**Kick-off: rectifier regulator for our 40 to 50 hp outboards**

Dealers and owners need a replacement unit that turns the flywheel coil's alternating current into charge for a 12 V battery, without overcharging it. It is a mid-priced service part: cost matters, but an early failure costs us more. Plan on 20,000 a year. Processes and suppliers are open.

**Electrical**
- Coil: single phase, 50 to 600 Hz, up to 100 V open, about 12 A rms when shorted.
- Deliver 10 A continuously. Hold the battery at 13.8 to 14.8 V, measured by a sense wire from the ignition switch.
- If the sense wire comes off, the battery must stay below 15.5 V.
- Supply a tachometer signal at all times, also with the battery full.
- A reversed battery may cost the engine's 15 A fuse, nothing more.

**Place and duty**
- Under the cowl, in 60 °C air that the flywheel keeps moving, sometimes weakly. It must run without end at full output, and equally with a full battery.
- Vibration, oil mist and salt spray. The body must meet IP67; connectors need only resist splash.

**Fit**
- Flat bracket, two M6 bolts at 54 mm centres with 12 mm washers, tightened to 8 N·m.
- Body within 75 mm along the bolt line, 70 mm across it and 28 mm high, leads excluded. Whole unit under 200 g.
- Harness connectors are the 4 mm bullet series (JIS D 5403). Our side needs males for the two coil wires and the battery wire, and sockets for sense and tachometer.
- Reach from the body: 250 mm for coil, sense and tachometer, 200 mm for battery, 110 mm for an earth ring on an M6 bolt.

**Service**
- Replaced whole, with hand tools. No adjustment by the fitter.

**Design reasoning**

**Where the heat comes from**

At 10 A the current always passes two semiconductors, at about 1 V each, so the unit loses about 20 W. That loss comes with any diode bridge.

For the regulator I compare two ways. A series type disconnects the coil when the battery is full, which saves heat at that moment, but leaves up to 100 V on the coil wires. A shunt type shorts the coil through two thyristors whose cathodes share the ground, so their gates are simple to drive. Shorted, the coil gives 12 A, and 12 A x 2 V is 24 W. That is only 4 W above the charging loss, which the housing must carry anyway. I choose the shunt.

**Getting 24 W into weakly moving air**

I assume 22 W/m²K for the weak draught, and estimate 18 K from the hottest junction to the housing. A plain block filling the whole permitted 75 x 70 x 28 mm has 0.0134 m² of free surface. It would rise 24 / (22 x 0.0134) = 81 K, which puts the junctions at 159 °C. Thyristors of this class stop at 150 °C.

So the housing gets nine fins at 7 mm pitch, and ribs below the deck, with most of the channels between them open at the ends. Together they offer about 0.02 m². The rise falls to 55 K and the junctions reach about 133 °C.

Two fins are cut to 38.5 mm. Between their ends and the next long fins, the bolts, washers and a socket wrench have 18.8 mm across.

**Two floors between the bolts**

The circuit has a hot part (four diodes, two thyristors) and a part that makes little heat of its own (the control electronics). Side by side between the bolts they need 23 + 23 = 46 mm, but the two 13 mm bosses leave 41 mm. End to end they need 35 + 48.7 = 83.7 mm, over the 70 mm limit. So they are stacked in one well, open toward the bracket. The hot floor lies against the finned roof, and the control board rests 8 mm above the foot on four cast rests. There is 1.8 mm between the chips and the board.

**The hot floor**

The chips are bought TO-252 parts: 15 A diodes rated 175 °C and 16 A thyristors rated 150 °C, all 600 V. They need a path that conducts heat but not current. A 1.6 mm glass-epoxy board at 0.3 W/mK would drop 159 K at 24 W, even with the heat spread over all of 35 x 23 mm. An alumina tile of that size, 0.63 mm thick, drops a few kelvin.

A heat-curing silicone adhesive of 2 W/mK bonds the tile. Its beads hold the film at 0.15 mm, which costs about 2 K over the whole tile.

Six tinned copper straps, 0.61 mm thick, are soldered to the tile and join the chips. Each has a tang bent up through the control board, so no wires are needed between the floors. The power tangs are 3.2 mm wide, a section of 1.95 mm², close to the 2 mm² of the leads.

**Deciding each half wave**

The control board compares the sense wire with a reference. Above 14.4 V it fires the thyristor whose anode is positive, and that thyristor drops out at the next current zero. Nothing needs adjusting.

A second reference takes over if the sense wire comes off. A surge clamp covers load dumps. A transistor squares one coil end for the tachometer, also while the coil is shorted.

**Keeping water out**

A lid with a gasket would leave air inside, and a hot unit dipped in cold water draws that air in and water after it. I fill the well with epoxy instead. It also takes pull and vibration off the solder joints. The resin stops 0.8 mm below the rim, clear of the bracket, and still covers the tallest component by 3 mm.

The six leads leave through a nitrile grommet that slides into a notch in the wall. Its 2.0 mm holes squeeze the 2.35 mm leads, and its groove is 0.5 mm narrower than the wall, so it dams the liquid resin.

**How the pieces are made at 20,000 a year**

- **Housing:** die cast in aluminium A380. An extrusion would give the fins, but the well, rests and bosses would all have to be milled. The casting parts at the deck, with 1.5° of draft on the fin faces and 2.6° in the well. The foot is faced, the holes drilled, and a bed for the tile milled 0.8 mm into the floor. It is painted everywhere but in the bed.
- **Straps:** one strip thickness and one bend each, from progressive dies.
- **Tile:** punched from alumina tape and fired, with printed solder lands.
- **Control board:** etched FR4 with heavy copper and components on one side only.
- **Grommet:** pressed in a mould that opens along the leads.
- **Connector boots:** injection moulded thermoplastic elastomer (TPE), stretched over lead and crimp.

**Leads and bought parts**

All six leads are 2 mm² in thin cross-linked insulation, good for 16 A in the bundle. That is above the 12 A rms that the coil leads carry when shorted, and above the 15 A fuse. Bullets, sockets, ring, chips, adhesive and cable tie are bought.

**Order of assembly**

1. Solder straps and chips to the tile in one reflow, in a jig.
2. Crimp the terminals. Thread boots, sleeves and grommet on from the bare ends, then solder the leads to the board.
3. Spread the adhesive in the bed, lay the tile in, and cure it under a padded weight.
4. Lower board and grommet together, over the tangs and onto the rests. Solder the tangs.
5. With the fins down, pour the resin, degas and cure it.
6. Fold the pigtail and tie it.

**Check against the brief**

- **Coil, 100 V open, 50 to 600 Hz:** met for the chips' voltage, as 100 V x 1.41 = 141 V at the peak, against 600 V. The control parts and the frequency range are to be tested.
- **10 A continuous:** to be tested. I estimate 122 °C at the junctions in the weak draught.
- **Full battery, continuous:** to be tested. The estimate is 133 °C, and about 137 °C when one thyristor does all the shunting.
- **13.8 to 14.8 V:** to be tested, with the parts' tolerances; the set point is 14.4 V.
- **Sense wire off, below 15.5 V:** to be tested; I expect 14.7 to 14.8 V at the battery.
- **Tachometer signal:** to be tested on the engine.
- **Reversed battery:** to be tested. I estimate 250 A for 5 ms, shared by two legs: 125² x 0.005 = 78 A²s per diode. A 180 A half-cycle surge rating is worth about 134 A²s.
- **IP67, vibration, oil and salt:** to be tested.
- **Bracket:** met, with 6.8 mm holes at 54 mm and 12.4 mm washer seats. At 8 N·m a bolt pulls about 6.7 kN, or 87 MPa under its washer, against a yield near 160 MPa.
- **Size:** met, 68 x 60.1 x 25 mm with the grommet.
- **Mass:** met, 160 g.
- **Connectors:** met, three bullets, two sockets and an M6 ring. Whether their boots keep out splash is to be tested.
- **Reach:** met, about 285 mm or more for coil, sense and tachometer, 240 mm for battery and 130 mm for earth.
- **Replacement:** met, with two bolts, the earth ring and five plugs.
- **Cost:** not costed.

The main weak spot is the draught. In nearly still air the thyristors would pass 150 °C, so this unit must not be mounted in a dead corner. Your bracket fixes the place, so I still need the weakest air speed there from you, to check the 22 W/m²K. If tests run hot, 3 mm of height is left for taller fins. The grommet's wall may reach 115 °C, near the top of nitrile's range and above the 100 °C or so that it stands continuously. This stays open: before release the rubber must change to hydrogenated nitrile (HNBR), good for about 150 °C, or the supplier must show nitrile's life at that heat. A failed unit cannot be repaired, which the brief accepts.

design.py (build123d, millimetres) builds the pieces and their assembly, and ends with product, the parts list, where each made piece names the folder of its shop programs. Its other words: bodies: what moves as one, the first standing still; joins: how the copies of a body hold; order: each copy with the way it comes from, and how far; stands: false if it is held, hung or bolted down; mounted: what a wall, door or bench holds; part_of: the larger machine; in_place: wound, tied or threaded where it sits; yearly: how many are made in a year; spec: the ratings, loads, sizes and flows of such a product; tools: tool points with their payload; unit: two parts of one bought reducer or screw; harnesses: wires and cables with their ends, holds and runs, cut to length.

FILE: design.py
"""Regulator-rectifier of a 40 to 50 hp outboard: single phase, shunt type, for a 12 V battery."""
from functools import cache
from math import radians, tan

from build123d import *


VOLTS, AMPS, RMS_AMPS = 14.4, 10, 11.2  # output, and what heats the leads at that output

# Housing: the foot is z = 0, the fins run along y, the leads leave toward -x
WIDTH, LENGTH, HEIGHT, CORNER_R = 58.2, 68, 25, 4
PARTING, DECK_LOW, DECK_TOP = 12, 11, 13
FIN_PITCH, FIN_ROOT, LONG_FIN, SHORT_FIN, END_FIN, END_FIN_TOP = 7, 2.2, 67.8, 38.5, 63.5, 23.8
FIN_L = [END_FIN, *2 * [LONG_FIN], *2 * [SHORT_FIN], *3 * [LONG_FIN], END_FIN]
FIN_X = [FIN_PITCH * (i - len(FIN_L) // 2) for i in range(len(FIN_L))]
FIN_DRAFT, FIN_END_DRAFT, RIB_DRAFT, RIB_END_DRAFT = 1.5, 4.5, 2.3, 6.5
SHOULDER_R, TIP_R, ROOT_R, EDGE_R, POCKET_R = 1.5, 0.6, 0.6, 0.5, 0.8
HUMP_TOP, HUMP_W, BAY_HUMP_W, HUMP_R = 16.5, 29.6, 38.6, 1
BOLT_SPACING, BOLT_HOLE, HOLE_CHAMFER = 54, 6.8, 0.3  # clearance for the engine's M6 bolts
BOLTS = [(-FIN_PITCH / 2, side * BOLT_SPACING / 2) for side in (1, -1)]
BOSS_D, SEAT_D, RECESS = 13, 12.4, 0.2
POSTS = [(FIN_X[1], 20.8, 5.5), (FIN_X[4], 16.4, 5), (FIN_X[7], 16.6, 5.5)]  # for the ejectors: x, y, diameter
WALL, WELL_L, WELL_W, WELL_R = 1.5, 54.6, 25.2, 1.3
BAY_W, BAY_END, BAY_RUNOUT = 33.6, -15.5, -10.5
LAND_X, LAND_W, LAND_H, NOTCH_W = -29.3, 36, 17.5, 28
FLOOR, WELL_DRAFT, NOTCH_H, LEDGE_X, LEDGE_Y = 12.7, 2.6, 10.5, -22.6, 12.1
REST_D, REST_Z, RESTS = 5, 8, [(-19, 16.5), (27, 7)]  # carry the control board, on both sides of the well
BED_X, BED_Z, BED_PLAY = 5.5, 13.5, 0.25  # milled into the floor; its rim locates the substrate

# Grommet and leads
GROMMET_W, GROMMET_H, GROMMET_FRONT, GROMMET_BACK, GROMMET_R = 31.5, 16, -31, -25, 1.5
LEAD_PITCH, LEAD_Z = 4, 4.5
LEAD_GRIP, WALL_GRIP = 0.35, 0.5  # squeeze of the holes on the leads, and of the two flanges on the wall
# all six leads: cross-linked insulation for 150 C, rated 20 A alone and 16 A in the bundle, so the engine's 15 A fuse covers them
LEAD_D, LEAD_WIRE = 2.35, "2 mm2 thin-wall XLPE"
LEADS = {"TACH": 0.02, "SENSE": 0.02, "BAT": RMS_AMPS, "GND": RMS_AMPS, "AC1": RMS_AMPS, "AC2": RMS_AMPS}  # amps
LEAD_Y = {net: LEAD_PITCH * ((len(LEADS) - 1) / 2 - i) for i, net in enumerate(LEADS)}

# Bridge: diodes and thyristors on copper straps, soldered to an alumina substrate that is bonded to the bed
SUBSTRATE_L, SUBSTRATE_W, SUBSTRATE_R, SUBSTRATE_T, BOND_T = 35, 23, 3, 0.63, 0.15
STRAP_T, STRAP_R, STRAP_W, TANG_H, TANG_W, GATE_TANG_W = 0.61, 0.5, 7, 7.7, 3.2, 1.2
SUBSTRATE_Z = BED_Z - BOND_T
STRAP_Z = SUBSTRATE_Z - SUBSTRATE_T
CHIP_Z = STRAP_Z - STRAP_T
SHUNT_X, TANG_ASIDE, THYRISTOR_ASIDE, DIODE_ASIDE = 10.8, 10.8, 6.4, 4.4  # the ground strap's middle, and places from there
BATTERY_X, UPPER_X, COIL_Y, GROUND_Y, CHIP_Y = -10.6, -9.5, 7.1, 2.7, 10.4
# straps: reach from the tang's middle, width, width of the tang
BATTERY_STRAP, COIL_STRAP = (7.9, 2 * COIL_Y + STRAP_W, TANG_W), (22.9, STRAP_W, TANG_W)
GROUND_STRAP, GATE_STRAP = (4.5, 14.6, TANG_W), (2.7, 3.6, GATE_TANG_W)
# places are x, y and angle; each strap's tang rises through the control board
STRAPS = {"BAT": (BATTERY_STRAP, BATTERY_X, 0, 0), "GND": (GROUND_STRAP, SHUNT_X, GROUND_Y, 90),
          "AC1": (COIL_STRAP, SHUNT_X + TANG_ASIDE, COIL_Y, 180), "AC2": (COIL_STRAP, SHUNT_X + TANG_ASIDE, -COIL_Y, 180),
          "GATE1": (GATE_STRAP, SHUNT_X - TANG_ASIDE, 0, 0), "GATE2": (GATE_STRAP, SHUNT_X + TANG_ASIDE, 0, 180)}
DIODES = [(UPPER_X, COIL_Y, 0), (UPPER_X, -COIL_Y, 0), (SHUNT_X + DIODE_ASIDE, CHIP_Y, 90), (SHUNT_X - DIODE_ASIDE, -CHIP_Y, -90)]
THYRISTORS = [(SHUNT_X - THYRISTOR_ASIDE, CHIP_Y, 90), (SHUNT_X + THYRISTOR_ASIDE, -CHIP_Y, -90)]
# their package, TO-252
CHIP_BODY, CHIP_TAB, CHIP_L = (6.1, 6.6, 2.3), (1, 5.3, 0.5), 10
LEG_PITCH, LEG_W, LEG_T, LEG_RISE, LEG_FOOT = 4.6, 0.8, 0.5, 1, 1.4

# Control board: it takes the leads, and its parts face the well's mouth
RESIN_Z = 0.8
BOARD_T, BOARD_R, BOARD_FRONT, BOARD_GAP, COPPER_T = 1.6, 1.5, -22.5, 1.1, 0.1
PAD_PITCH, LEAD_HOLE, LEAD_X, SLOT_W, SLOT_PLAY = 4.2, 2.15, -19.5, 1, 0.7
PAD_Y = {net: y * PAD_PITCH / LEAD_PITCH for net, y in LEAD_Y.items()}
VENT_D, VENTS = 2, [(4.5, 2.4), (16.5, -2.6)]  # let the air out from under the board as the resin rises

# The board's parts: packages with their solder as (length, width, height), places as (package, x, y, angle)
PACKAGES = {"SMB": (7, 4, 2.6), "SOD123": (4.2, 1.9, 1.7), "SOT23": (3.4, 3, 1.2),
            "C0805": (3, 1.5, 1.2), "R0805": (3, 1.5, 0.8), "R1206": (4.2, 1.8, 0.9)}
CONTROL_PARTS = {
    "R1": ("R0805", 4, 9, 0), "R2": ("R0805", 7, 8.1, 90), "C1": ("C0805", 9.3, 8.1, 90), "U1": ("SOT23", 13.2, 7.5, 0),
    "D1": ("SOD123", 3, 5.2, 180), "R14": ("R0805", 7.5, 5.2, 0),
    "R3": ("R0805", 5.5, -6.6, 90), "R4": ("R0805", 5, -1.5, 90), "U2": ("SOT23", 8, -1.5, -90),
    "D2": ("SOD123", -1, -5.5, 180), "D3": ("SOD123", -1, -9, 180), "D4": ("SMB", -8.5, 5.6, 0),
    "R5": ("R1206", 13, -3.9, 90), "R6": ("R0805", 10.3, -7.5, 0), "Q1": ("SOT23", 14, -8.4, 90),
    "R7": ("R1206", 2.8, -7.5, 90), "R9": ("R0805", -3.2, 0.9, 90), "C2": ("C0805", -5.3, 0.9, 90),
    "R8": ("R1206", 18.3, -7.5, 90), "R10": ("R0805", 18.3, 0.9, 90), "C3": ("C0805", 16.2, 0.9, 90),
    "R11": ("R1206", 17.7, 9.6, 0), "R12": ("R1206", -8, 9.6, 0), "R13": ("R1206", -3.5, 7.7, 90), "Q2": ("SOT23", 0, 9, 180)}

# Bullets and sockets of the 4 mm series (JIS D 5403): rows of (outer radius, length from the rear)
TERMINAL_T, SEAM = 0.4, 0.1
CRIMPS = [(1.45, 0), (1.45, 2.5), (1.15, 4), (1.15, 7)]  # they squeeze the insulation and compact the strands
BULLET = [*CRIMPS, (2, 9.5), (2, 12.3), (1.7, 12.8), (1.7, 13.8), (2, 14.3), (2, 16.3), (1.35, 19.5)]
# behind the flared mouth the bore is 3.8, and a bead of 3.4 snaps into the bullet's groove; they part at 17 to 56 N
SOCKET = [*CRIMPS, (2.45, 9.5), (2.45, 14.5), (2.3, 17.5), (2.1, 18.1), (2.1, 18.9), (2.3, 19.5), (2.3, 20.2), (2.5, 21)]
FINGERS, FINGER_L, SLIT_W = 6, 9.8, 0.4
WINDOWS, WINDOW_Y = [(BULLET[i][1], BULLET[i + 1][1]) for i in (1, 3)], 0.6  # the necks are deep channels
RING_D, RING_HOLE, RING_T, RING_NECK, RING_REACH = 10.5, 6.4, 0.8, 4, 15  # lug M6
RING_CRIMPS = [(2.1, 0, 2.5), (1.5, 4, 3.5)]  # bore, start and length
RING_FLOOR = RING_CRIMPS[0][0] / 2

# Boots: rows of (radius, length from the rear); the bore stretches over lead and crimp, and its ridge catches between the crimps
BULLET_BOOT = [(3.1, 0), (3.1, 4.5), (2.6, 4.8), (2.6, 5.5), (3, 6.2), (3.1, 9), (3.3, 9.3), (3.3, 9.6), (2.75, 9.6), (2.4, 14.3)]
SOCKET_BOOT = [(2.85, 0), (2.85, 9.5), (2.4, 9.7), (2.4, 10.5), (3.2, 13), (3.2, 29)]
BEAD_AT, BEAD_R = 22, 0.4
BULLET_COLLAR, SOCKET_COLLAR = 5, 3  # grip the lead behind the terminal
BULLET_BORE = [(1, 0), (1, BULLET_COLLAR), (1.25, BULLET_COLLAR), (1.25, 7.7), (1.1, 8.3), (1.75, 10), (1.75, 14.3)]
SOCKET_BORE = [(1, 0), (1, SOCKET_COLLAR), (1.25, SOCKET_COLLAR), (1.25, 5.7), (1.1, 6.3), (1.5, 10.5), (2.45, 13), (2.5, 29)]

# Cable tie
TIE_W, TIE_T, TIE_R = 4.6, 1.1, 4.5
TIE_BENDS = [(-4.2, 2), (1.2, -4.2), (4, -0.5), (3, 3.5), (0, 4.3)]  # centres of its bends, pulled tight round the bundle
TIE_HEAD, TIE_WINDOW, TIE_HEAD_AT, TIE_AT = (7, 6, 5.5), (5.2, 3.6), (0, -10, 6), (-90.5, 2.5, 11)

# The pigtail lies folded: where each lead enters its boot or ring, and the way that it points
ENDS = {
    "AC1": Plane((-115.5, 2, 20), z_dir=(-20, -7, -11)),
    "AC2": Plane((-111, 2.5, 14), z_dir=(-17, -13, -10)),
    "SENSE": Plane((-104, 0.5, 8), z_dir=(-15, -24, -4.5)),
    "TACH": Plane((-98.5, -2.5, 4.5), z_dir=(-8, -28, -1)),
    "BAT": Plane((-52, 17, 3.4), z_dir=(-1, 0, 0)),
    "GND": Plane((-77, 12, 8), z_dir=(13, 7, 3), x_dir=(1, -4, 5)),
}

UP = (Align.CENTER, Align.CENTER, Align.MIN)
STANDING = (Align.CENTER, Align.MIN)


def sides(part):
    return part.faces().filter_by(Plane.XY, reverse=True)


def in_well(z, x=0, y=0, angle=0):
    """The place of a piece that faces the well's mouth."""
    return Location((x, y, z), (180, 0, angle))


def both_sides(half):
    return [(x, -y) for x, y in half] + half[::-1]


def well_plan(wall=0):
    """Corners of the well at its rim, widened by wall; its ends lie in the outer ribs."""
    return both_sides([(-WELL_L / 2 - wall / 3, BAY_W / 2 + wall), (BAY_END + wall, BAY_W / 2 + wall),
                       (BAY_RUNOUT + wall / 3, WELL_W / 2 + wall), (WELL_L / 2 + wall / 3, WELL_W / 2 + wall)])


@cache
def fin(length):
    with BuildPart() as blade:
        Box(FIN_ROOT, length, (END_FIN_TOP if length == END_FIN else HEIGHT) - PARTING, align=UP)
        draft(blade.faces().filter_by(Plane.YZ), Plane.XY, FIN_DRAFT)
        draft(blade.faces().filter_by(Plane.XZ), Plane.XY, FIN_END_DRAFT)
        fillet(blade.edges().filter_by(Axis.X).group_by(Axis.Z)[-1], SHOULDER_R)
        fillet((blade.edges() - blade.edges().group_by(Axis.Z)[0]).filter_by(Axis.X, reverse=True), TIP_R)
    return blade.part


@cache
def rib(length):
    with BuildPart() as blade:
        Box(FIN_ROOT, length, PARTING, align=UP)
        draft(blade.faces().filter_by(Plane.YZ), Plane.XY.offset(PARTING), -RIB_DRAFT)
        draft(blade.faces().filter_by(Plane.XZ), Plane.XY.offset(PARTING), -RIB_END_DRAFT)
        fillet(blade.edges().group_by(Axis.Z)[1], EDGE_R)
    return blade.part


def post(d):
    with BuildPart() as cone:
        Cone(d / 2, d / 2 + PARTING * tan(radians(FIN_DRAFT)), PARTING, rotation=(0, 0, 90), align=UP)
    return cone.part


def deck_outline(angle):
    with BuildPart() as block:
        Box(WIDTH, LENGTH, 3 * HEIGHT)
        fillet(block.edges().filter_by(Axis.Z), CORNER_R)
        draft(sides(block), Plane.XY.offset(PARTING), angle)
    return block.part


def finned_side():
    """The casting above the parting: deck, hump over the well, and fins."""
    with BuildPart() as top:
        with Locations((0, 0, PARTING)):
            Box(WIDTH + FIN_PITCH, LENGTH + FIN_PITCH, DECK_TOP - PARTING, align=UP)
        for width, end in ((HUMP_W, FIN_X[-1]), (BAY_HUMP_W, FIN_X[1])):
            with BuildSketch(Plane.YZ.offset(FIN_X[0])) as hump:
                with Locations((0, DECK_TOP)):
                    Trapezoid(width, HUMP_TOP - DECK_TOP, 90 - FIN_END_DRAFT, align=STANDING)
                    Rectangle(LENGTH, DECK_TOP - PARTING, align=(Align.CENTER, Align.MAX))
                fillet(hump.vertices().filter_by(lambda corner: abs(corner.X) < BOLT_SPACING / 2), HUMP_R)
            extrude(amount=end - FIN_X[0])
        add([Pos(x, 0, PARTING) * fin(length) for x, length in zip(FIN_X, FIN_L)])
        fillet(top.edges(Select.NEW), ROOT_R)
        add(deck_outline(FIN_DRAFT), mode=Mode.INTERSECT)
    return top.part


def ribbed_side():
    """The casting below the parting: the well's walls, ejector posts, bolt bosses and ribs."""
    with BuildPart() as low:
        with BuildSketch():
            Polygon(*well_plan(WALL), align=None)
        extrude(amount=PARTING)
        draft(sides(low), Plane.XY, -RIB_DRAFT)
        add([Pos(x, side * y) * post(d) for x, y, d in POSTS for side in (1, -1)])
        fillet(low.edges(Select.NEW).filter_by_position(Axis.Z, WALL, DECK_LOW), POCKET_R)
        add([Pos(x, y) * post(BOSS_D) for x, y in BOLTS])
        add([Pos(x, 0) * rib(BOLT_SPACING if length == SHORT_FIN else length) for x, length in zip(FIN_X, FIN_L)])
        fillet(low.edges(Select.NEW).filter_by_position(Axis.Z, WALL, DECK_LOW), POCKET_R)
        with Locations((0, 0, DECK_LOW)):
            Box(WIDTH + FIN_PITCH, LENGTH + FIN_PITCH, PARTING - DECK_LOW, align=UP)
        fillet(low.edges(Select.NEW), ROOT_R)
        add(deck_outline(-RIB_DRAFT), mode=Mode.INTERSECT)
    return low.part


@cache
def well():
    """The room for the circuit; its bay is deep only where the grommet stands."""
    with BuildPart() as room:
        with BuildSketch() as plan:
            Polygon(*well_plan(), align=None)
            fillet(plan.vertices(), WELL_R)
        extrude(amount=FLOOR, taper=WELL_DRAFT)
        fillet(room.edges().group_by(Axis.Z)[-1], EDGE_R)
        with BuildSketch(Plane.XY.offset(FLOOR)):
            with GridLocations(0, 2 * LEDGE_Y + BAY_W, 1, 2):
                Rectangle(-2 * LEDGE_X, BAY_W)
        extrude(amount=DECK_LOW - FLOOR, taper=WELL_DRAFT, mode=Mode.SUBTRACT)
        with BuildSketch(Plane.XY.offset(REST_Z)):
            with Locations(*both_sides(RESTS)):
                Circle(REST_D / 2)
        extrude(amount=FLOOR - REST_Z, taper=-WELL_DRAFT, mode=Mode.SUBTRACT)
        fillet(room.edges(Select.NEW).filter_by_position(Axis.Z, REST_Z + 1, HEIGHT), EDGE_R)
    return room.part


@cache
def casting():
    """The housing without its bolt holes and its bed."""
    with BuildPart() as body:
        add([finned_side(), ribbed_side()])
        with BuildSketch(Location((LAND_X, 0, PARTING))) as land:
            Rectangle(WALL, LAND_W, align=(Align.MIN, Align.CENTER))
        for reach in (LAND_H - PARTING, -PARTING):
            extrude(land.sketch, reach, taper=FIN_DRAFT)
        add(well(), mode=Mode.SUBTRACT)
        with BuildSketch(Plane.YZ.offset(GROMMET_FRONT)) as notch:
            Trapezoid(NOTCH_W, NOTCH_H, 90 - WELL_DRAFT, align=STANDING)
            fillet(notch.vertices().group_by(Axis.Y)[-1], GROMMET_R)
        extrude(notch.sketch, GROMMET_BACK - GROMMET_FRONT, mode=Mode.SUBTRACT)
        with BuildPart(mode=Mode.SUBTRACT):  # washer seats and ejector faces
            with Locations(*[(x, y, DECK_TOP) for x, y in BOLTS]):
                Cylinder(SEAT_D / 2, 2 * RECESS)
            for x, y, d in POSTS:
                with Locations((x, y), (x, -y)):
                    Cylinder((d + RECESS) / 2, 2 * RECESS)
    return body.part


def tile(thickness, play=0):
    """A plate with the substrate's outline."""
    with BuildPart() as plate:
        with BuildSketch():
            RectangleRounded(SUBSTRATE_L + 2 * play, SUBSTRATE_W + 2 * play, SUBSTRATE_R + play)
        extrude(amount=thickness)
    return plate.part


def bed():
    return in_well(BED_Z, BED_X) * tile(BED_Z - DECK_LOW, BED_PLAY)


def make_housing():
    with BuildPart() as housing:
        add(casting())
        add(bed(), mode=Mode.SUBTRACT)
        with Locations(*[Plane((x, y, 0), z_dir=(0, 0, -1)) for x, y in BOLTS]):
            CounterSinkHole(BOLT_HOLE / 2, BOLT_HOLE / 2 + HOLE_CHAMFER, counter_sink_angle=90)
    return housing.part


@cache
def grommet_block():
    """Two flanges and the neck between them, as they sit in the wall's notch."""
    with BuildPart() as block:
        for x, height in ((GROMMET_FRONT, GROMMET_H), (GROMMET_BACK, FLOOR)):
            with BuildSketch(Plane.YZ.offset(x)) as flange:
                Rectangle(GROMMET_W, height, align=STANDING)
                fillet(flange.vertices().group_by(Axis.Y)[-1], GROMMET_R)
            extrude(amount=FIN_X[0] - x)
        fillet(block.faces().sort_by(Axis.X)[0].edges().sort_by(Axis.Z)[1:], EDGE_R)
        add(casting(), mode=Mode.SUBTRACT)
    return block.part


def make_grommet():
    with BuildPart() as grommet:
        add([grommet_block(), Pos(-WALL_GRIP, 0) * (grommet_block() & well())])
        with Locations(*[Plane((GROMMET_BACK, y, LEAD_Z), z_dir=(1, 0, 0)) for y in LEAD_Y.values()]):
            Hole((LEAD_D - LEAD_GRIP) / 2)
    return grommet.part


def make_thermal_bond():
    return tile(BOND_T)


def make_substrate():
    return tile(SUBSTRATE_T)


@cache
def strap(reach, width, tang_w):
    """A flat conductor along x, with a tang bent up at the origin."""
    bend = STRAP_R + STRAP_T / 2
    with BuildPart() as conductor:
        with BuildSketch(Plane.XZ) as knee:
            with Locations((-STRAP_T / 2, 0)):
                Rectangle(STRAP_T, TANG_H, align=Align.MIN)
                Rectangle(reach, STRAP_T, align=Align.MIN)
            fillet(knee.vertices().sort_by_distance((0, STRAP_T))[0], STRAP_R)
            fillet(knee.vertices().sort_by_distance((0, 0))[0], STRAP_R + STRAP_T)
        extrude(amount=tang_w / 2, both=True)
        fillet(conductor.edges().filter_by(Axis.X).group_by(Axis.Z)[-1], STRAP_R)
        with BuildSketch():
            with Locations(((reach + bend) / 2, 0)):
                RectangleRounded(reach - bend, width, STRAP_R)
        extrude(amount=STRAP_T)
    return conductor.part


def make_battery_strap():
    return strap(*BATTERY_STRAP)


def make_ground_strap():
    return strap(*GROUND_STRAP)


def make_coil_strap():
    return strap(*COIL_STRAP)


def make_gate_strap():
    return strap(*GATE_STRAP)


@cache
def make_chip():
    """A diode or thyristor from the end of its tab, legs toward +x; a thyristor's gate is the leg at +y."""
    start = (Align.MIN, Align.CENTER, Align.MIN)
    root, heel, top = CHIP_TAB[0] + CHIP_BODY[0], CHIP_L - LEG_FOOT, LEG_RISE + LEG_T
    with BuildPart() as chip:
        Box(*CHIP_TAB, align=start)
        with Locations((CHIP_TAB[0], 0)):
            Box(*CHIP_BODY, align=start)
        with BuildSketch(Plane.XZ.offset(LEG_PITCH / 2), Plane.XZ.offset(-LEG_PITCH / 2)):
            Polygon((root, LEG_RISE), (heel, LEG_RISE), (heel, 0), (CHIP_L, 0), (CHIP_L, LEG_T),
                    (heel + LEG_T, LEG_T), (heel + LEG_T, top), (root, top), align=None)
        extrude(amount=LEG_W / 2, both=True)
    return chip.part


def board_blank(thickness=BOARD_T):
    """The control board's outline, which follows the well, and its vents."""
    ear, side = BAY_W / 2 - BOARD_GAP, WELL_W / 2 - BOARD_GAP
    with BuildPart() as blank:
        with BuildSketch() as plan:
            Polygon(*both_sides([(BOARD_FRONT, ear), (BAY_END - BOARD_GAP / 2, ear), (BAY_RUNOUT - BOARD_GAP / 2, side),
                                 (WELL_L / 2 - BOARD_GAP, side)]), align=None)
            fillet(plan.vertices(), BOARD_R)
            with Locations(*[(x, -y) for x, y in VENTS]):
                Circle(VENT_D / 2, mode=Mode.SUBTRACT)
        extrude(amount=thickness)
    return blank.part


def make_control_board():
    with BuildPart() as board:
        add(board_blank())
        with BuildSketch():
            with Locations(*[(LEAD_X, y) for y in PAD_Y.values()]):
                Circle(LEAD_HOLE / 2)
            for (*_, tang_w), x, y, angle in STRAPS.values():
                with Locations((x, -y)):
                    SlotOverall(tang_w + SLOT_PLAY, SLOT_W, rotation=angle + 90)
        extrude(amount=BOARD_T, mode=Mode.SUBTRACT)
    return board.part


def fitted_board():
    """The control board with its copper, solder and parts, as the resin encloses it."""
    with BuildPart() as board:
        add(board_blank(BOARD_T + COPPER_T))
        for package, x, y, angle in CONTROL_PARTS.values():
            with Locations(Location((x, -y, BOARD_T), angle)):
                Box(*PACKAGES[package], align=UP)
    return board.part


def make_potting():
    # the leads' channels through the resin are left out
    buried = [grommet_block(), in_well(REST_Z) * fitted_board(), in_well(BED_Z, BED_X) * tile(BOND_T + SUBSTRATE_T),
              *[in_well(STRAP_Z, *place) * strap(*sizes) for sizes, *place in STRAPS.values()],
              *[in_well(CHIP_Z, *place) * make_chip() for place in DIODES + THYRISTORS]]
    with BuildPart() as resin:
        add([well(), bed()])
        split(bisect_by=Plane.XY.offset(RESIN_Z))
        add(buried, mode=Mode.SUBTRACT)
    return resin.part


def rolled_terminal(rows):
    """A thin barrel along z with its seam toward +y, open on that side between crimps and contact."""
    across = 3 * max(r for r, _ in rows)
    with BuildPart() as terminal:
        with BuildSketch(Plane.XZ):
            Polygon(*rows, *[(r - TERMINAL_T, z) for r, z in rows[::-1]], align=None)
        revolve()
        with BuildSketch(Plane.XZ):
            Rectangle(SEAM, rows[-1][1], align=STANDING)
        extrude(amount=-across, mode=Mode.SUBTRACT)
        with BuildSketch(Plane.XZ.offset(-WINDOW_Y)):
            for start, end in WINDOWS:
                with Locations((0, start)):
                    Rectangle(across, end - start, align=STANDING)
        extrude(amount=-across, mode=Mode.SUBTRACT)
    return terminal.part


def make_bullet():
    return rolled_terminal(BULLET)


def make_socket():
    mouth_r, length = SOCKET[-1]
    with BuildPart() as socket:
        add(rolled_terminal(SOCKET))
        with BuildSketch(Plane.XY.offset(length)):
            with PolarLocations(mouth_r, FINGERS, 90):
                Rectangle(mouth_r, SLIT_W)
        extrude(amount=-FINGER_L, mode=Mode.SUBTRACT)
    return socket.part


def ring_palm():
    """The eye and the strip that runs back from it under the crimps."""
    with BuildSketch(Plane.XZ.offset(RING_FLOOR)) as palm:
        Rectangle(RING_NECK, RING_REACH, align=STANDING)
        with Locations((0, RING_REACH)):
            Circle(RING_D / 2)
            fillet(palm.vertices().group_by(Axis.Y)[1], RING_NECK)
            Circle(RING_HOLE / 2, mode=Mode.SUBTRACT)
    return palm.sketch


def make_ground_ring():
    with BuildPart() as ring:
        extrude(ring_palm(), RING_T)
        for bore, start, length in RING_CRIMPS:
            with BuildSketch(Location((0, bore / 2 - RING_FLOOR, start))):
                Circle(bore / 2 + RING_T)
                Rectangle(RING_NECK, bore / 2 + RING_T, align=(Align.CENTER, Align.MAX))
                Circle(bore / 2, mode=Mode.SUBTRACT)
                Rectangle(SEAM, RING_D, align=STANDING, mode=Mode.SUBTRACT)
            extrude(amount=length)
    return ring.part


def make_bullet_boot():
    with BuildPart() as boot:
        with BuildSketch(Plane.XZ):
            Polygon(*BULLET_BOOT, *BULLET_BORE[::-1], align=None)
        revolve()
    return boot.part


def make_socket_boot():
    with BuildPart() as boot:
        with BuildSketch(Plane.XZ):
            Polygon(*SOCKET_BOOT, *SOCKET_BORE[::-1], align=None)
            with Locations((SOCKET_BOOT[-1][0], BEAD_AT)):
                Circle(BEAD_R)
        revolve()
    return boot.part


def make_cable_tie():
    # without its teeth and pawl
    with BuildPart() as tie:
        with Locations(TIE_HEAD_AT):
            Box(*TIE_HEAD)
        fillet(tie.edges(), TIE_T / 2)
        with BuildSketch(Plane(tie.faces().sort_by(Axis.Y)[0].center(), x_dir=(1, 0, 0), z_dir=(0, -1, 0))):
            Rectangle(*TIE_WINDOW)
            Rectangle(TIE_W, TIE_T, mode=Mode.SUBTRACT)  # the cut tail
        extrude(amount=-TIE_T, mode=Mode.SUBTRACT)
        for r, reach, mode in ((TIE_R + TIE_T, TIE_W / 2, Mode.ADD), (TIE_R, TIE_W, Mode.SUBTRACT)):
            with BuildSketch(Plane.YZ):
                Polygon(*TIE_BENDS, align=None)
                offset(amount=r)
            extrude(amount=reach, both=True, mode=mode)
    return tie.part


TERMINALS = {"AC1": "Bullet-1", "AC2": "Bullet-2", "BAT": "Bullet-3", "SENSE": "Socket-1", "TACH": "Socket-2", "GND": "Ground ring-1"}
BOOTS = {"AC1": "Amber bullet boot-1", "AC2": "Amber bullet boot-2", "BAT": "Black bullet boot-1",
         "SENSE": "Black socket boot-1", "TACH": "Amber socket boot-1"}
COLLARS = {net: SOCKET_COLLAR if "Socket" in TERMINALS[net] else BULLET_COLLAR for net in BOOTS}
CONDUCTORS = {"BAT": "Battery strap-1", "GND": "Ground strap-1", "AC1": "Coil strap-1", "AC2": "Coil strap-2",
              "GATE1": "Gate strap-1", "GATE2": "Gate strap-2"}
# the net under each tab (a diode's cathode, a thyristor's anode), then under the legs
CHIPS = {"Diode-1": ["BAT", "AC1"], "Diode-2": ["BAT", "AC2"], "Diode-3": ["AC1", "GND"], "Diode-4": ["AC2", "GND"],
         "Thyristor-1": ["AC1", "GND", "GATE1"], "Thyristor-2": ["AC2", "GND", "GATE2"]}
OUTWARD, FROM_BELOW = [-1, 0, 0], {"from": [0, 0, -1], "travel": 20}


def dressed(start, *way, **cover):
    """A run that is bent by hand along its points, and meets a terminal in line."""
    *points, end = way
    lead_in = [ENDS[end].offset(-2).origin] if end in ENDS else []
    return {"via": [start, 0, *points, *lead_in, end], "dressed": True, **cover}


def harness(name, colours, holds, runs):
    """Leads from their pads on the control board, through the grommet, to their terminals."""
    ends, wires = {}, []
    for net, colour in colours.items():
        kind, depth = ("bullet", COLLARS[net] + 2) if net in BOOTS else ("ring M6", 2)
        # the lead meets the board at a slant, and its stripped end is bent into the hole
        ends[f"{net}_pad"] = {"board": "Control board-1", "ref": f"J{list(LEADS).index(net) + 1}", "out": [-5, 0, -3]}
        ends[net] = {"drawn": TERMINALS[net], "by": kind, "at": ENDS[net].offset(depth).origin, "out": -ENDS[net].z_dir}
        holds[f"{net}_seal"] = {"by": "Grommet-1", "at": [FIN_X[0], LEAD_Y[net], LEAD_Z], "along": OUTWARD}
        runs.append([f"{net}_pad", 8, f"{net}_seal"])
        wires.append([net, f"{net}_pad.1", f"{net}.1", f"{LEAD_WIRE} {colour}", LEADS[net]])
    return {"name": name, "after": "Control board-1", "ends": ends, "holds": holds, "runs": runs, "wires": wires}


PIGTAIL = harness(
    "Pigtail", {"TACH": "grey", "SENSE": "white-black", "BAT": "white", "AC1": "grey", "AC2": "grey"},
    {"mouth": {"at": [-44, -2, 6], "along": OUTWARD}, "branch": {"at": [-85, 4, 7], "along": [1, 0, 0]},
     "fan": {"at": [-76, 2, 18.5], "along": [-8, -1, -1]}, "tie": {"by": "Cable tie-1", "at": [TIE_AT[0], -1.7, 13], "along": OUTWARD},
     "branch_tape": {"at": [-71, 5, 7], "along": [7, 1, 0]}, "fan_tape": {"at": [-57, 3.5, 21.5], "along": [-10, -1, 0]}},
    [*[[f"{net}_seal", length, "mouth"] for net, length in {"TACH": 22, "SENSE": 19, "BAT": 17, "AC1": 17, "AC2": 19}.items()],
     dressed("mouth", [-67, -2.5, 8.5], "tie", cover="sleeve 8"),
     dressed("tie", [-101, -2, 16.5], [-111, -3.5, 23.5], [-121, -1, 28], [-130.5, 4.5, 28.5],
             [-136, 7.5, 22.5], [-135.5, 8.5, 14.5], [-129.5, 8, 8.5], [-112, 11, 6.5], [-102, 9.5, 6], [-94, 4, 6.7], "branch", cover="sleeve 8"),
     dressed("branch", "branch_tape", cover="tape"),
     dressed("branch_tape", [-56, 6, 6], [-50, 6, 10.5], [-50, 5, 17.5], "fan_tape", cover="sleeve 6"),
     dressed("fan_tape", "fan", cover="tape"),
     dressed("branch", [-78, 1, 4.5], [-72, -3.5, 1.5], [-64, -5.5, 1.5], [-56, -2, 1.5], [-45.5, 5.5, 1.5], [-45, 12.5, 2.5], "BAT"),
     dressed("fan", [-84, -0.5, 17], [-91, 0.5, 18], [-100, 2.5, 21.5], [-108, 4.5, 22.5], "AC1"),
     dressed("fan", [-90, 2.5, 15], [-102, 4.5, 18], "AC2"),
     dressed("fan", [-90, 3.5, 18.5], [-97, 5, 14], [-100, 4.5, 10.5], "SENSE"),
     dressed("fan", [-84, 4.5, 16], [-91, 5, 15], [-94.5, 5.3, 13.3], [-96.2, 5, 10], [-97, 3, 6.3], "TACH")])
GROUND_LEAD = harness(
    "Ground lead", {"GND": "black"}, {"mouth": {"at": [-45, 9.5, 10], "along": [-3, 1, 0]}},
    [dressed("GND_seal", [-35, -0.5, 6], [-38.5, 5.5, 10], "mouth"),
     dressed("mouth", [-57, 12, 11], [-77, 10, 14], [-90, 7, 15.5], [-101, 6.5, 19.5], [-107.5, 8, 18], [-108, 12.5, 13], [-102, 15, 9.5],
             [-94, 8.5, 12], [-85.5, 8.5, 8.5], "GND", cover="sleeve 4")])

if __name__ == "__main__":
    chip, coil_strap, gate_strap, bullet, socket = make_chip(), make_coil_strap(), make_gate_strap(), make_bullet(), make_socket()
    bullet_boot, socket_boot = make_bullet_boot(), make_socket_boot()
    strap_at = {net: in_well(STRAP_Z, *place) for net, (_, *place) in STRAPS.items()}
    assembly = Compound(children=[
        Location() * make_housing(),  # Housing-1
        Location() * make_grommet(),  # Grommet-1
        in_well(BED_Z, BED_X) * make_thermal_bond(),  # Thermal bond-1
        in_well(SUBSTRATE_Z, BED_X) * make_substrate(),  # Substrate-1
        strap_at["BAT"] * make_battery_strap(),  # Battery strap-1
        strap_at["GND"] * make_ground_strap(),  # Ground strap-1
        *[strap_at[net] * coil_strap for net in ("AC1", "AC2")],  # Coil strap
        *[strap_at[net] * gate_strap for net in ("GATE1", "GATE2")],  # Gate strap
        *[in_well(CHIP_Z, *place) * chip for place in DIODES],  # Diode
        *[in_well(CHIP_Z, *place) * chip for place in THYRISTORS],  # Thyristor
        in_well(REST_Z) * make_control_board(),  # Control board-1
        Location() * make_potting(),  # Potting-1
        *[ENDS[net].offset(BULLET_COLLAR).location * bullet for net in ("AC1", "AC2", "BAT")],  # Bullet
        *[ENDS[net].location * bullet_boot for net in ("AC1", "AC2")],  # Amber bullet boot
        ENDS["BAT"].location * bullet_boot,  # Black bullet boot-1
        *[ENDS[net].offset(SOCKET_COLLAR).location * socket for net in ("SENSE", "TACH")],  # Socket
        ENDS["SENSE"].location * socket_boot,  # Black socket boot-1
        ENDS["TACH"].location * socket_boot,  # Amber socket boot-1
        ENDS["GND"].location * make_ground_ring(),  # Ground ring-1
        Location(TIE_AT) * make_cable_tie(),  # Cable tie-1
    ])

product = {
    "name": "Outboard regulator-rectifier",
    "yearly": 20000,
    "pieces": {
        "Housing": {"folder": "housing", "material": "aluminium A380", "finish": "#55544f paint"},
        "Grommet": {"folder": "grommet", "material": "rubber NBR", "finish": "black rubber"},
        "Thermal bond": {"bought": "alumina-filled silicone adhesive, 2 W/mK, heat-curing, with 0.15 spacer beads",
                         "material": "silicone", "finish": "grey rubber", "grams": 0.3},
        "Substrate": {"folder": "substrate", "material": "ceramic Al2O3", "finish": "white plastic"},
        "Battery strap": {"folder": "battery_strap", "material": "copper ETP", "finish": "tin"},
        "Ground strap": {"folder": "ground_strap", "material": "copper ETP", "finish": "tin"},
        "Coil strap": {"folder": "coil_strap", "material": "copper ETP", "finish": "tin"},
        "Gate strap": {"folder": "gate_strap", "material": "copper ETP", "finish": "tin"},
        "Diode": {"bought": "rectifier diode TO-252, 15 A 600 V, surge 180 A, junction 175 C, 1.5 K/W", "finish": "black plastic", "grams": 0.3},
        "Thyristor": {"bought": "thyristor TO-252, 16 A 600 V, gate 15 mA, junction 150 C, 1.5 K/W", "finish": "black plastic", "grams": 0.3},
        "Control board": {"folder": "control_board", "material": "FR4"},
        "Potting": {"folder": "potting", "material": "cast epoxy", "finish": "#3c3e42 plastic"},
        "Bullet": {"bought": "crimp bullet terminal 4 mm, JIS D 5403 CA104", "material": "brass C260", "finish": "tin", "grams": 0.5},
        "Socket": {"bought": "crimp bullet socket 4 mm, JIS D 5403, slit barrel, C5210 spring temper, yield 700 MPa",
                   "material": "phosphor bronze", "finish": "tin", "grams": 0.7},
        "Ground ring": {"bought": "crimp ring terminal, JIS D 5403 LA106", "material": "brass C260", "finish": "tin", "grams": 0.9},
        "Amber bullet boot": {"folder": "bullet_boot", "material": "TPE", "finish": "#8e6c46 plastic"},
        "Black bullet boot": {"folder": "bullet_boot", "material": "TPE", "finish": "black plastic"},
        "Amber socket boot": {"folder": "socket_boot", "material": "TPE", "finish": "#8e6c46 plastic"},
        "Black socket boot": {"folder": "socket_boot", "material": "TPE", "finish": "black plastic"},
        "Cable tie": {"bought": "cable tie 4.6 wide, tail cut off", "material": "PA6", "finish": "black plastic", "grams": 0.6},
    },
    "bodies": {"unit": ["Housing-1"]},
    "joins": [["Thermal bond-1", "Housing-1", "glue"], ["Substrate-1", "Thermal bond-1", "glue"],
              *[[copy, base, "solder"] for copy in CONDUCTORS.values() for base in ("Substrate-1", "Control board-1")],
              *[[copy, CONDUCTORS[net], "solder"] for copy, nets in CHIPS.items() for net in nets],
              ["Potting-1", "Housing-1", "glue"], ["Grommet-1", "Potting-1", "glue"],
              *[[boot, TERMINALS[net], "press"] for net, boot in BOOTS.items()]],
    "harnesses": [PIGTAIL, GROUND_LEAD],
    "order": [
        # one reflow, in a jig that holds the tangs and the chips
        {"group": "bridge", "steps": [{"put": ["Substrate-1"]}, {"put": [*CONDUCTORS.values()], **FROM_BELOW}, {"put": [*CHIPS], **FROM_BELOW}]},
        # the leads are crimped, then take their boots, sleeves and grommet from the bare end, and are soldered to the board
        {"group": "pigtail", "steps": [{"put": [*TERMINALS.values()]},
                                       *[{"put": [boot], "from": -ENDS[net].z_dir, "travel": 30} for net, boot in BOOTS.items()],
                                       {"put": ["Grommet-1"], **FROM_BELOW}, {"put": ["Control board-1"], "from": [0, 0, 1], "travel": 20}]},
        # a padded weight on the six chips presses the bond down to its beads until it has cured
        {"put": ["Housing-1"]}, {"put": ["Thermal bond-1"], **FROM_BELOW}, {"put": ["@bridge"], **FROM_BELOW},
        # the board drops over the tangs onto its four rests; it is warmed for its heavy copper, and the tangs are soldered from the well's mouth
        {"put": ["@pigtail"], **FROM_BELOW},
        {"put": ["Potting-1"], "in_place": "poured"}, {"put": ["Cable tie-1"], "in_place": "tied"}],
    "stands": False, "mounted": ["Housing-1"], "part_of": "outboard motor",
    # volts: where the shunt begins; hz: at full speed; ka: cleared by the engine's 15 A fuse; watts_lost: at full shunt, in the cowl's draught;
    # ip: of the potted body, while the connectors only keep out splash
    "spec": {"volts": VOLTS, "amps": AMPS, "hz": 600, "ka": 0.3, "watts_lost": 24, "cooling": "AF", "ip": "IP67", "grams": 160,
             "mates": [["Ground ring-1", "lug M6"], ["Housing-1", f"holes {BOLT_SPACING}"],
                       *[[TERMINALS[net], "bullet connector 4"] for net in BOOTS]],
             "swap": {"pull": [0, 0, 1], "grip": "Housing-1", "release": "two M6 bolts", "live": False, "tools": True}},
}
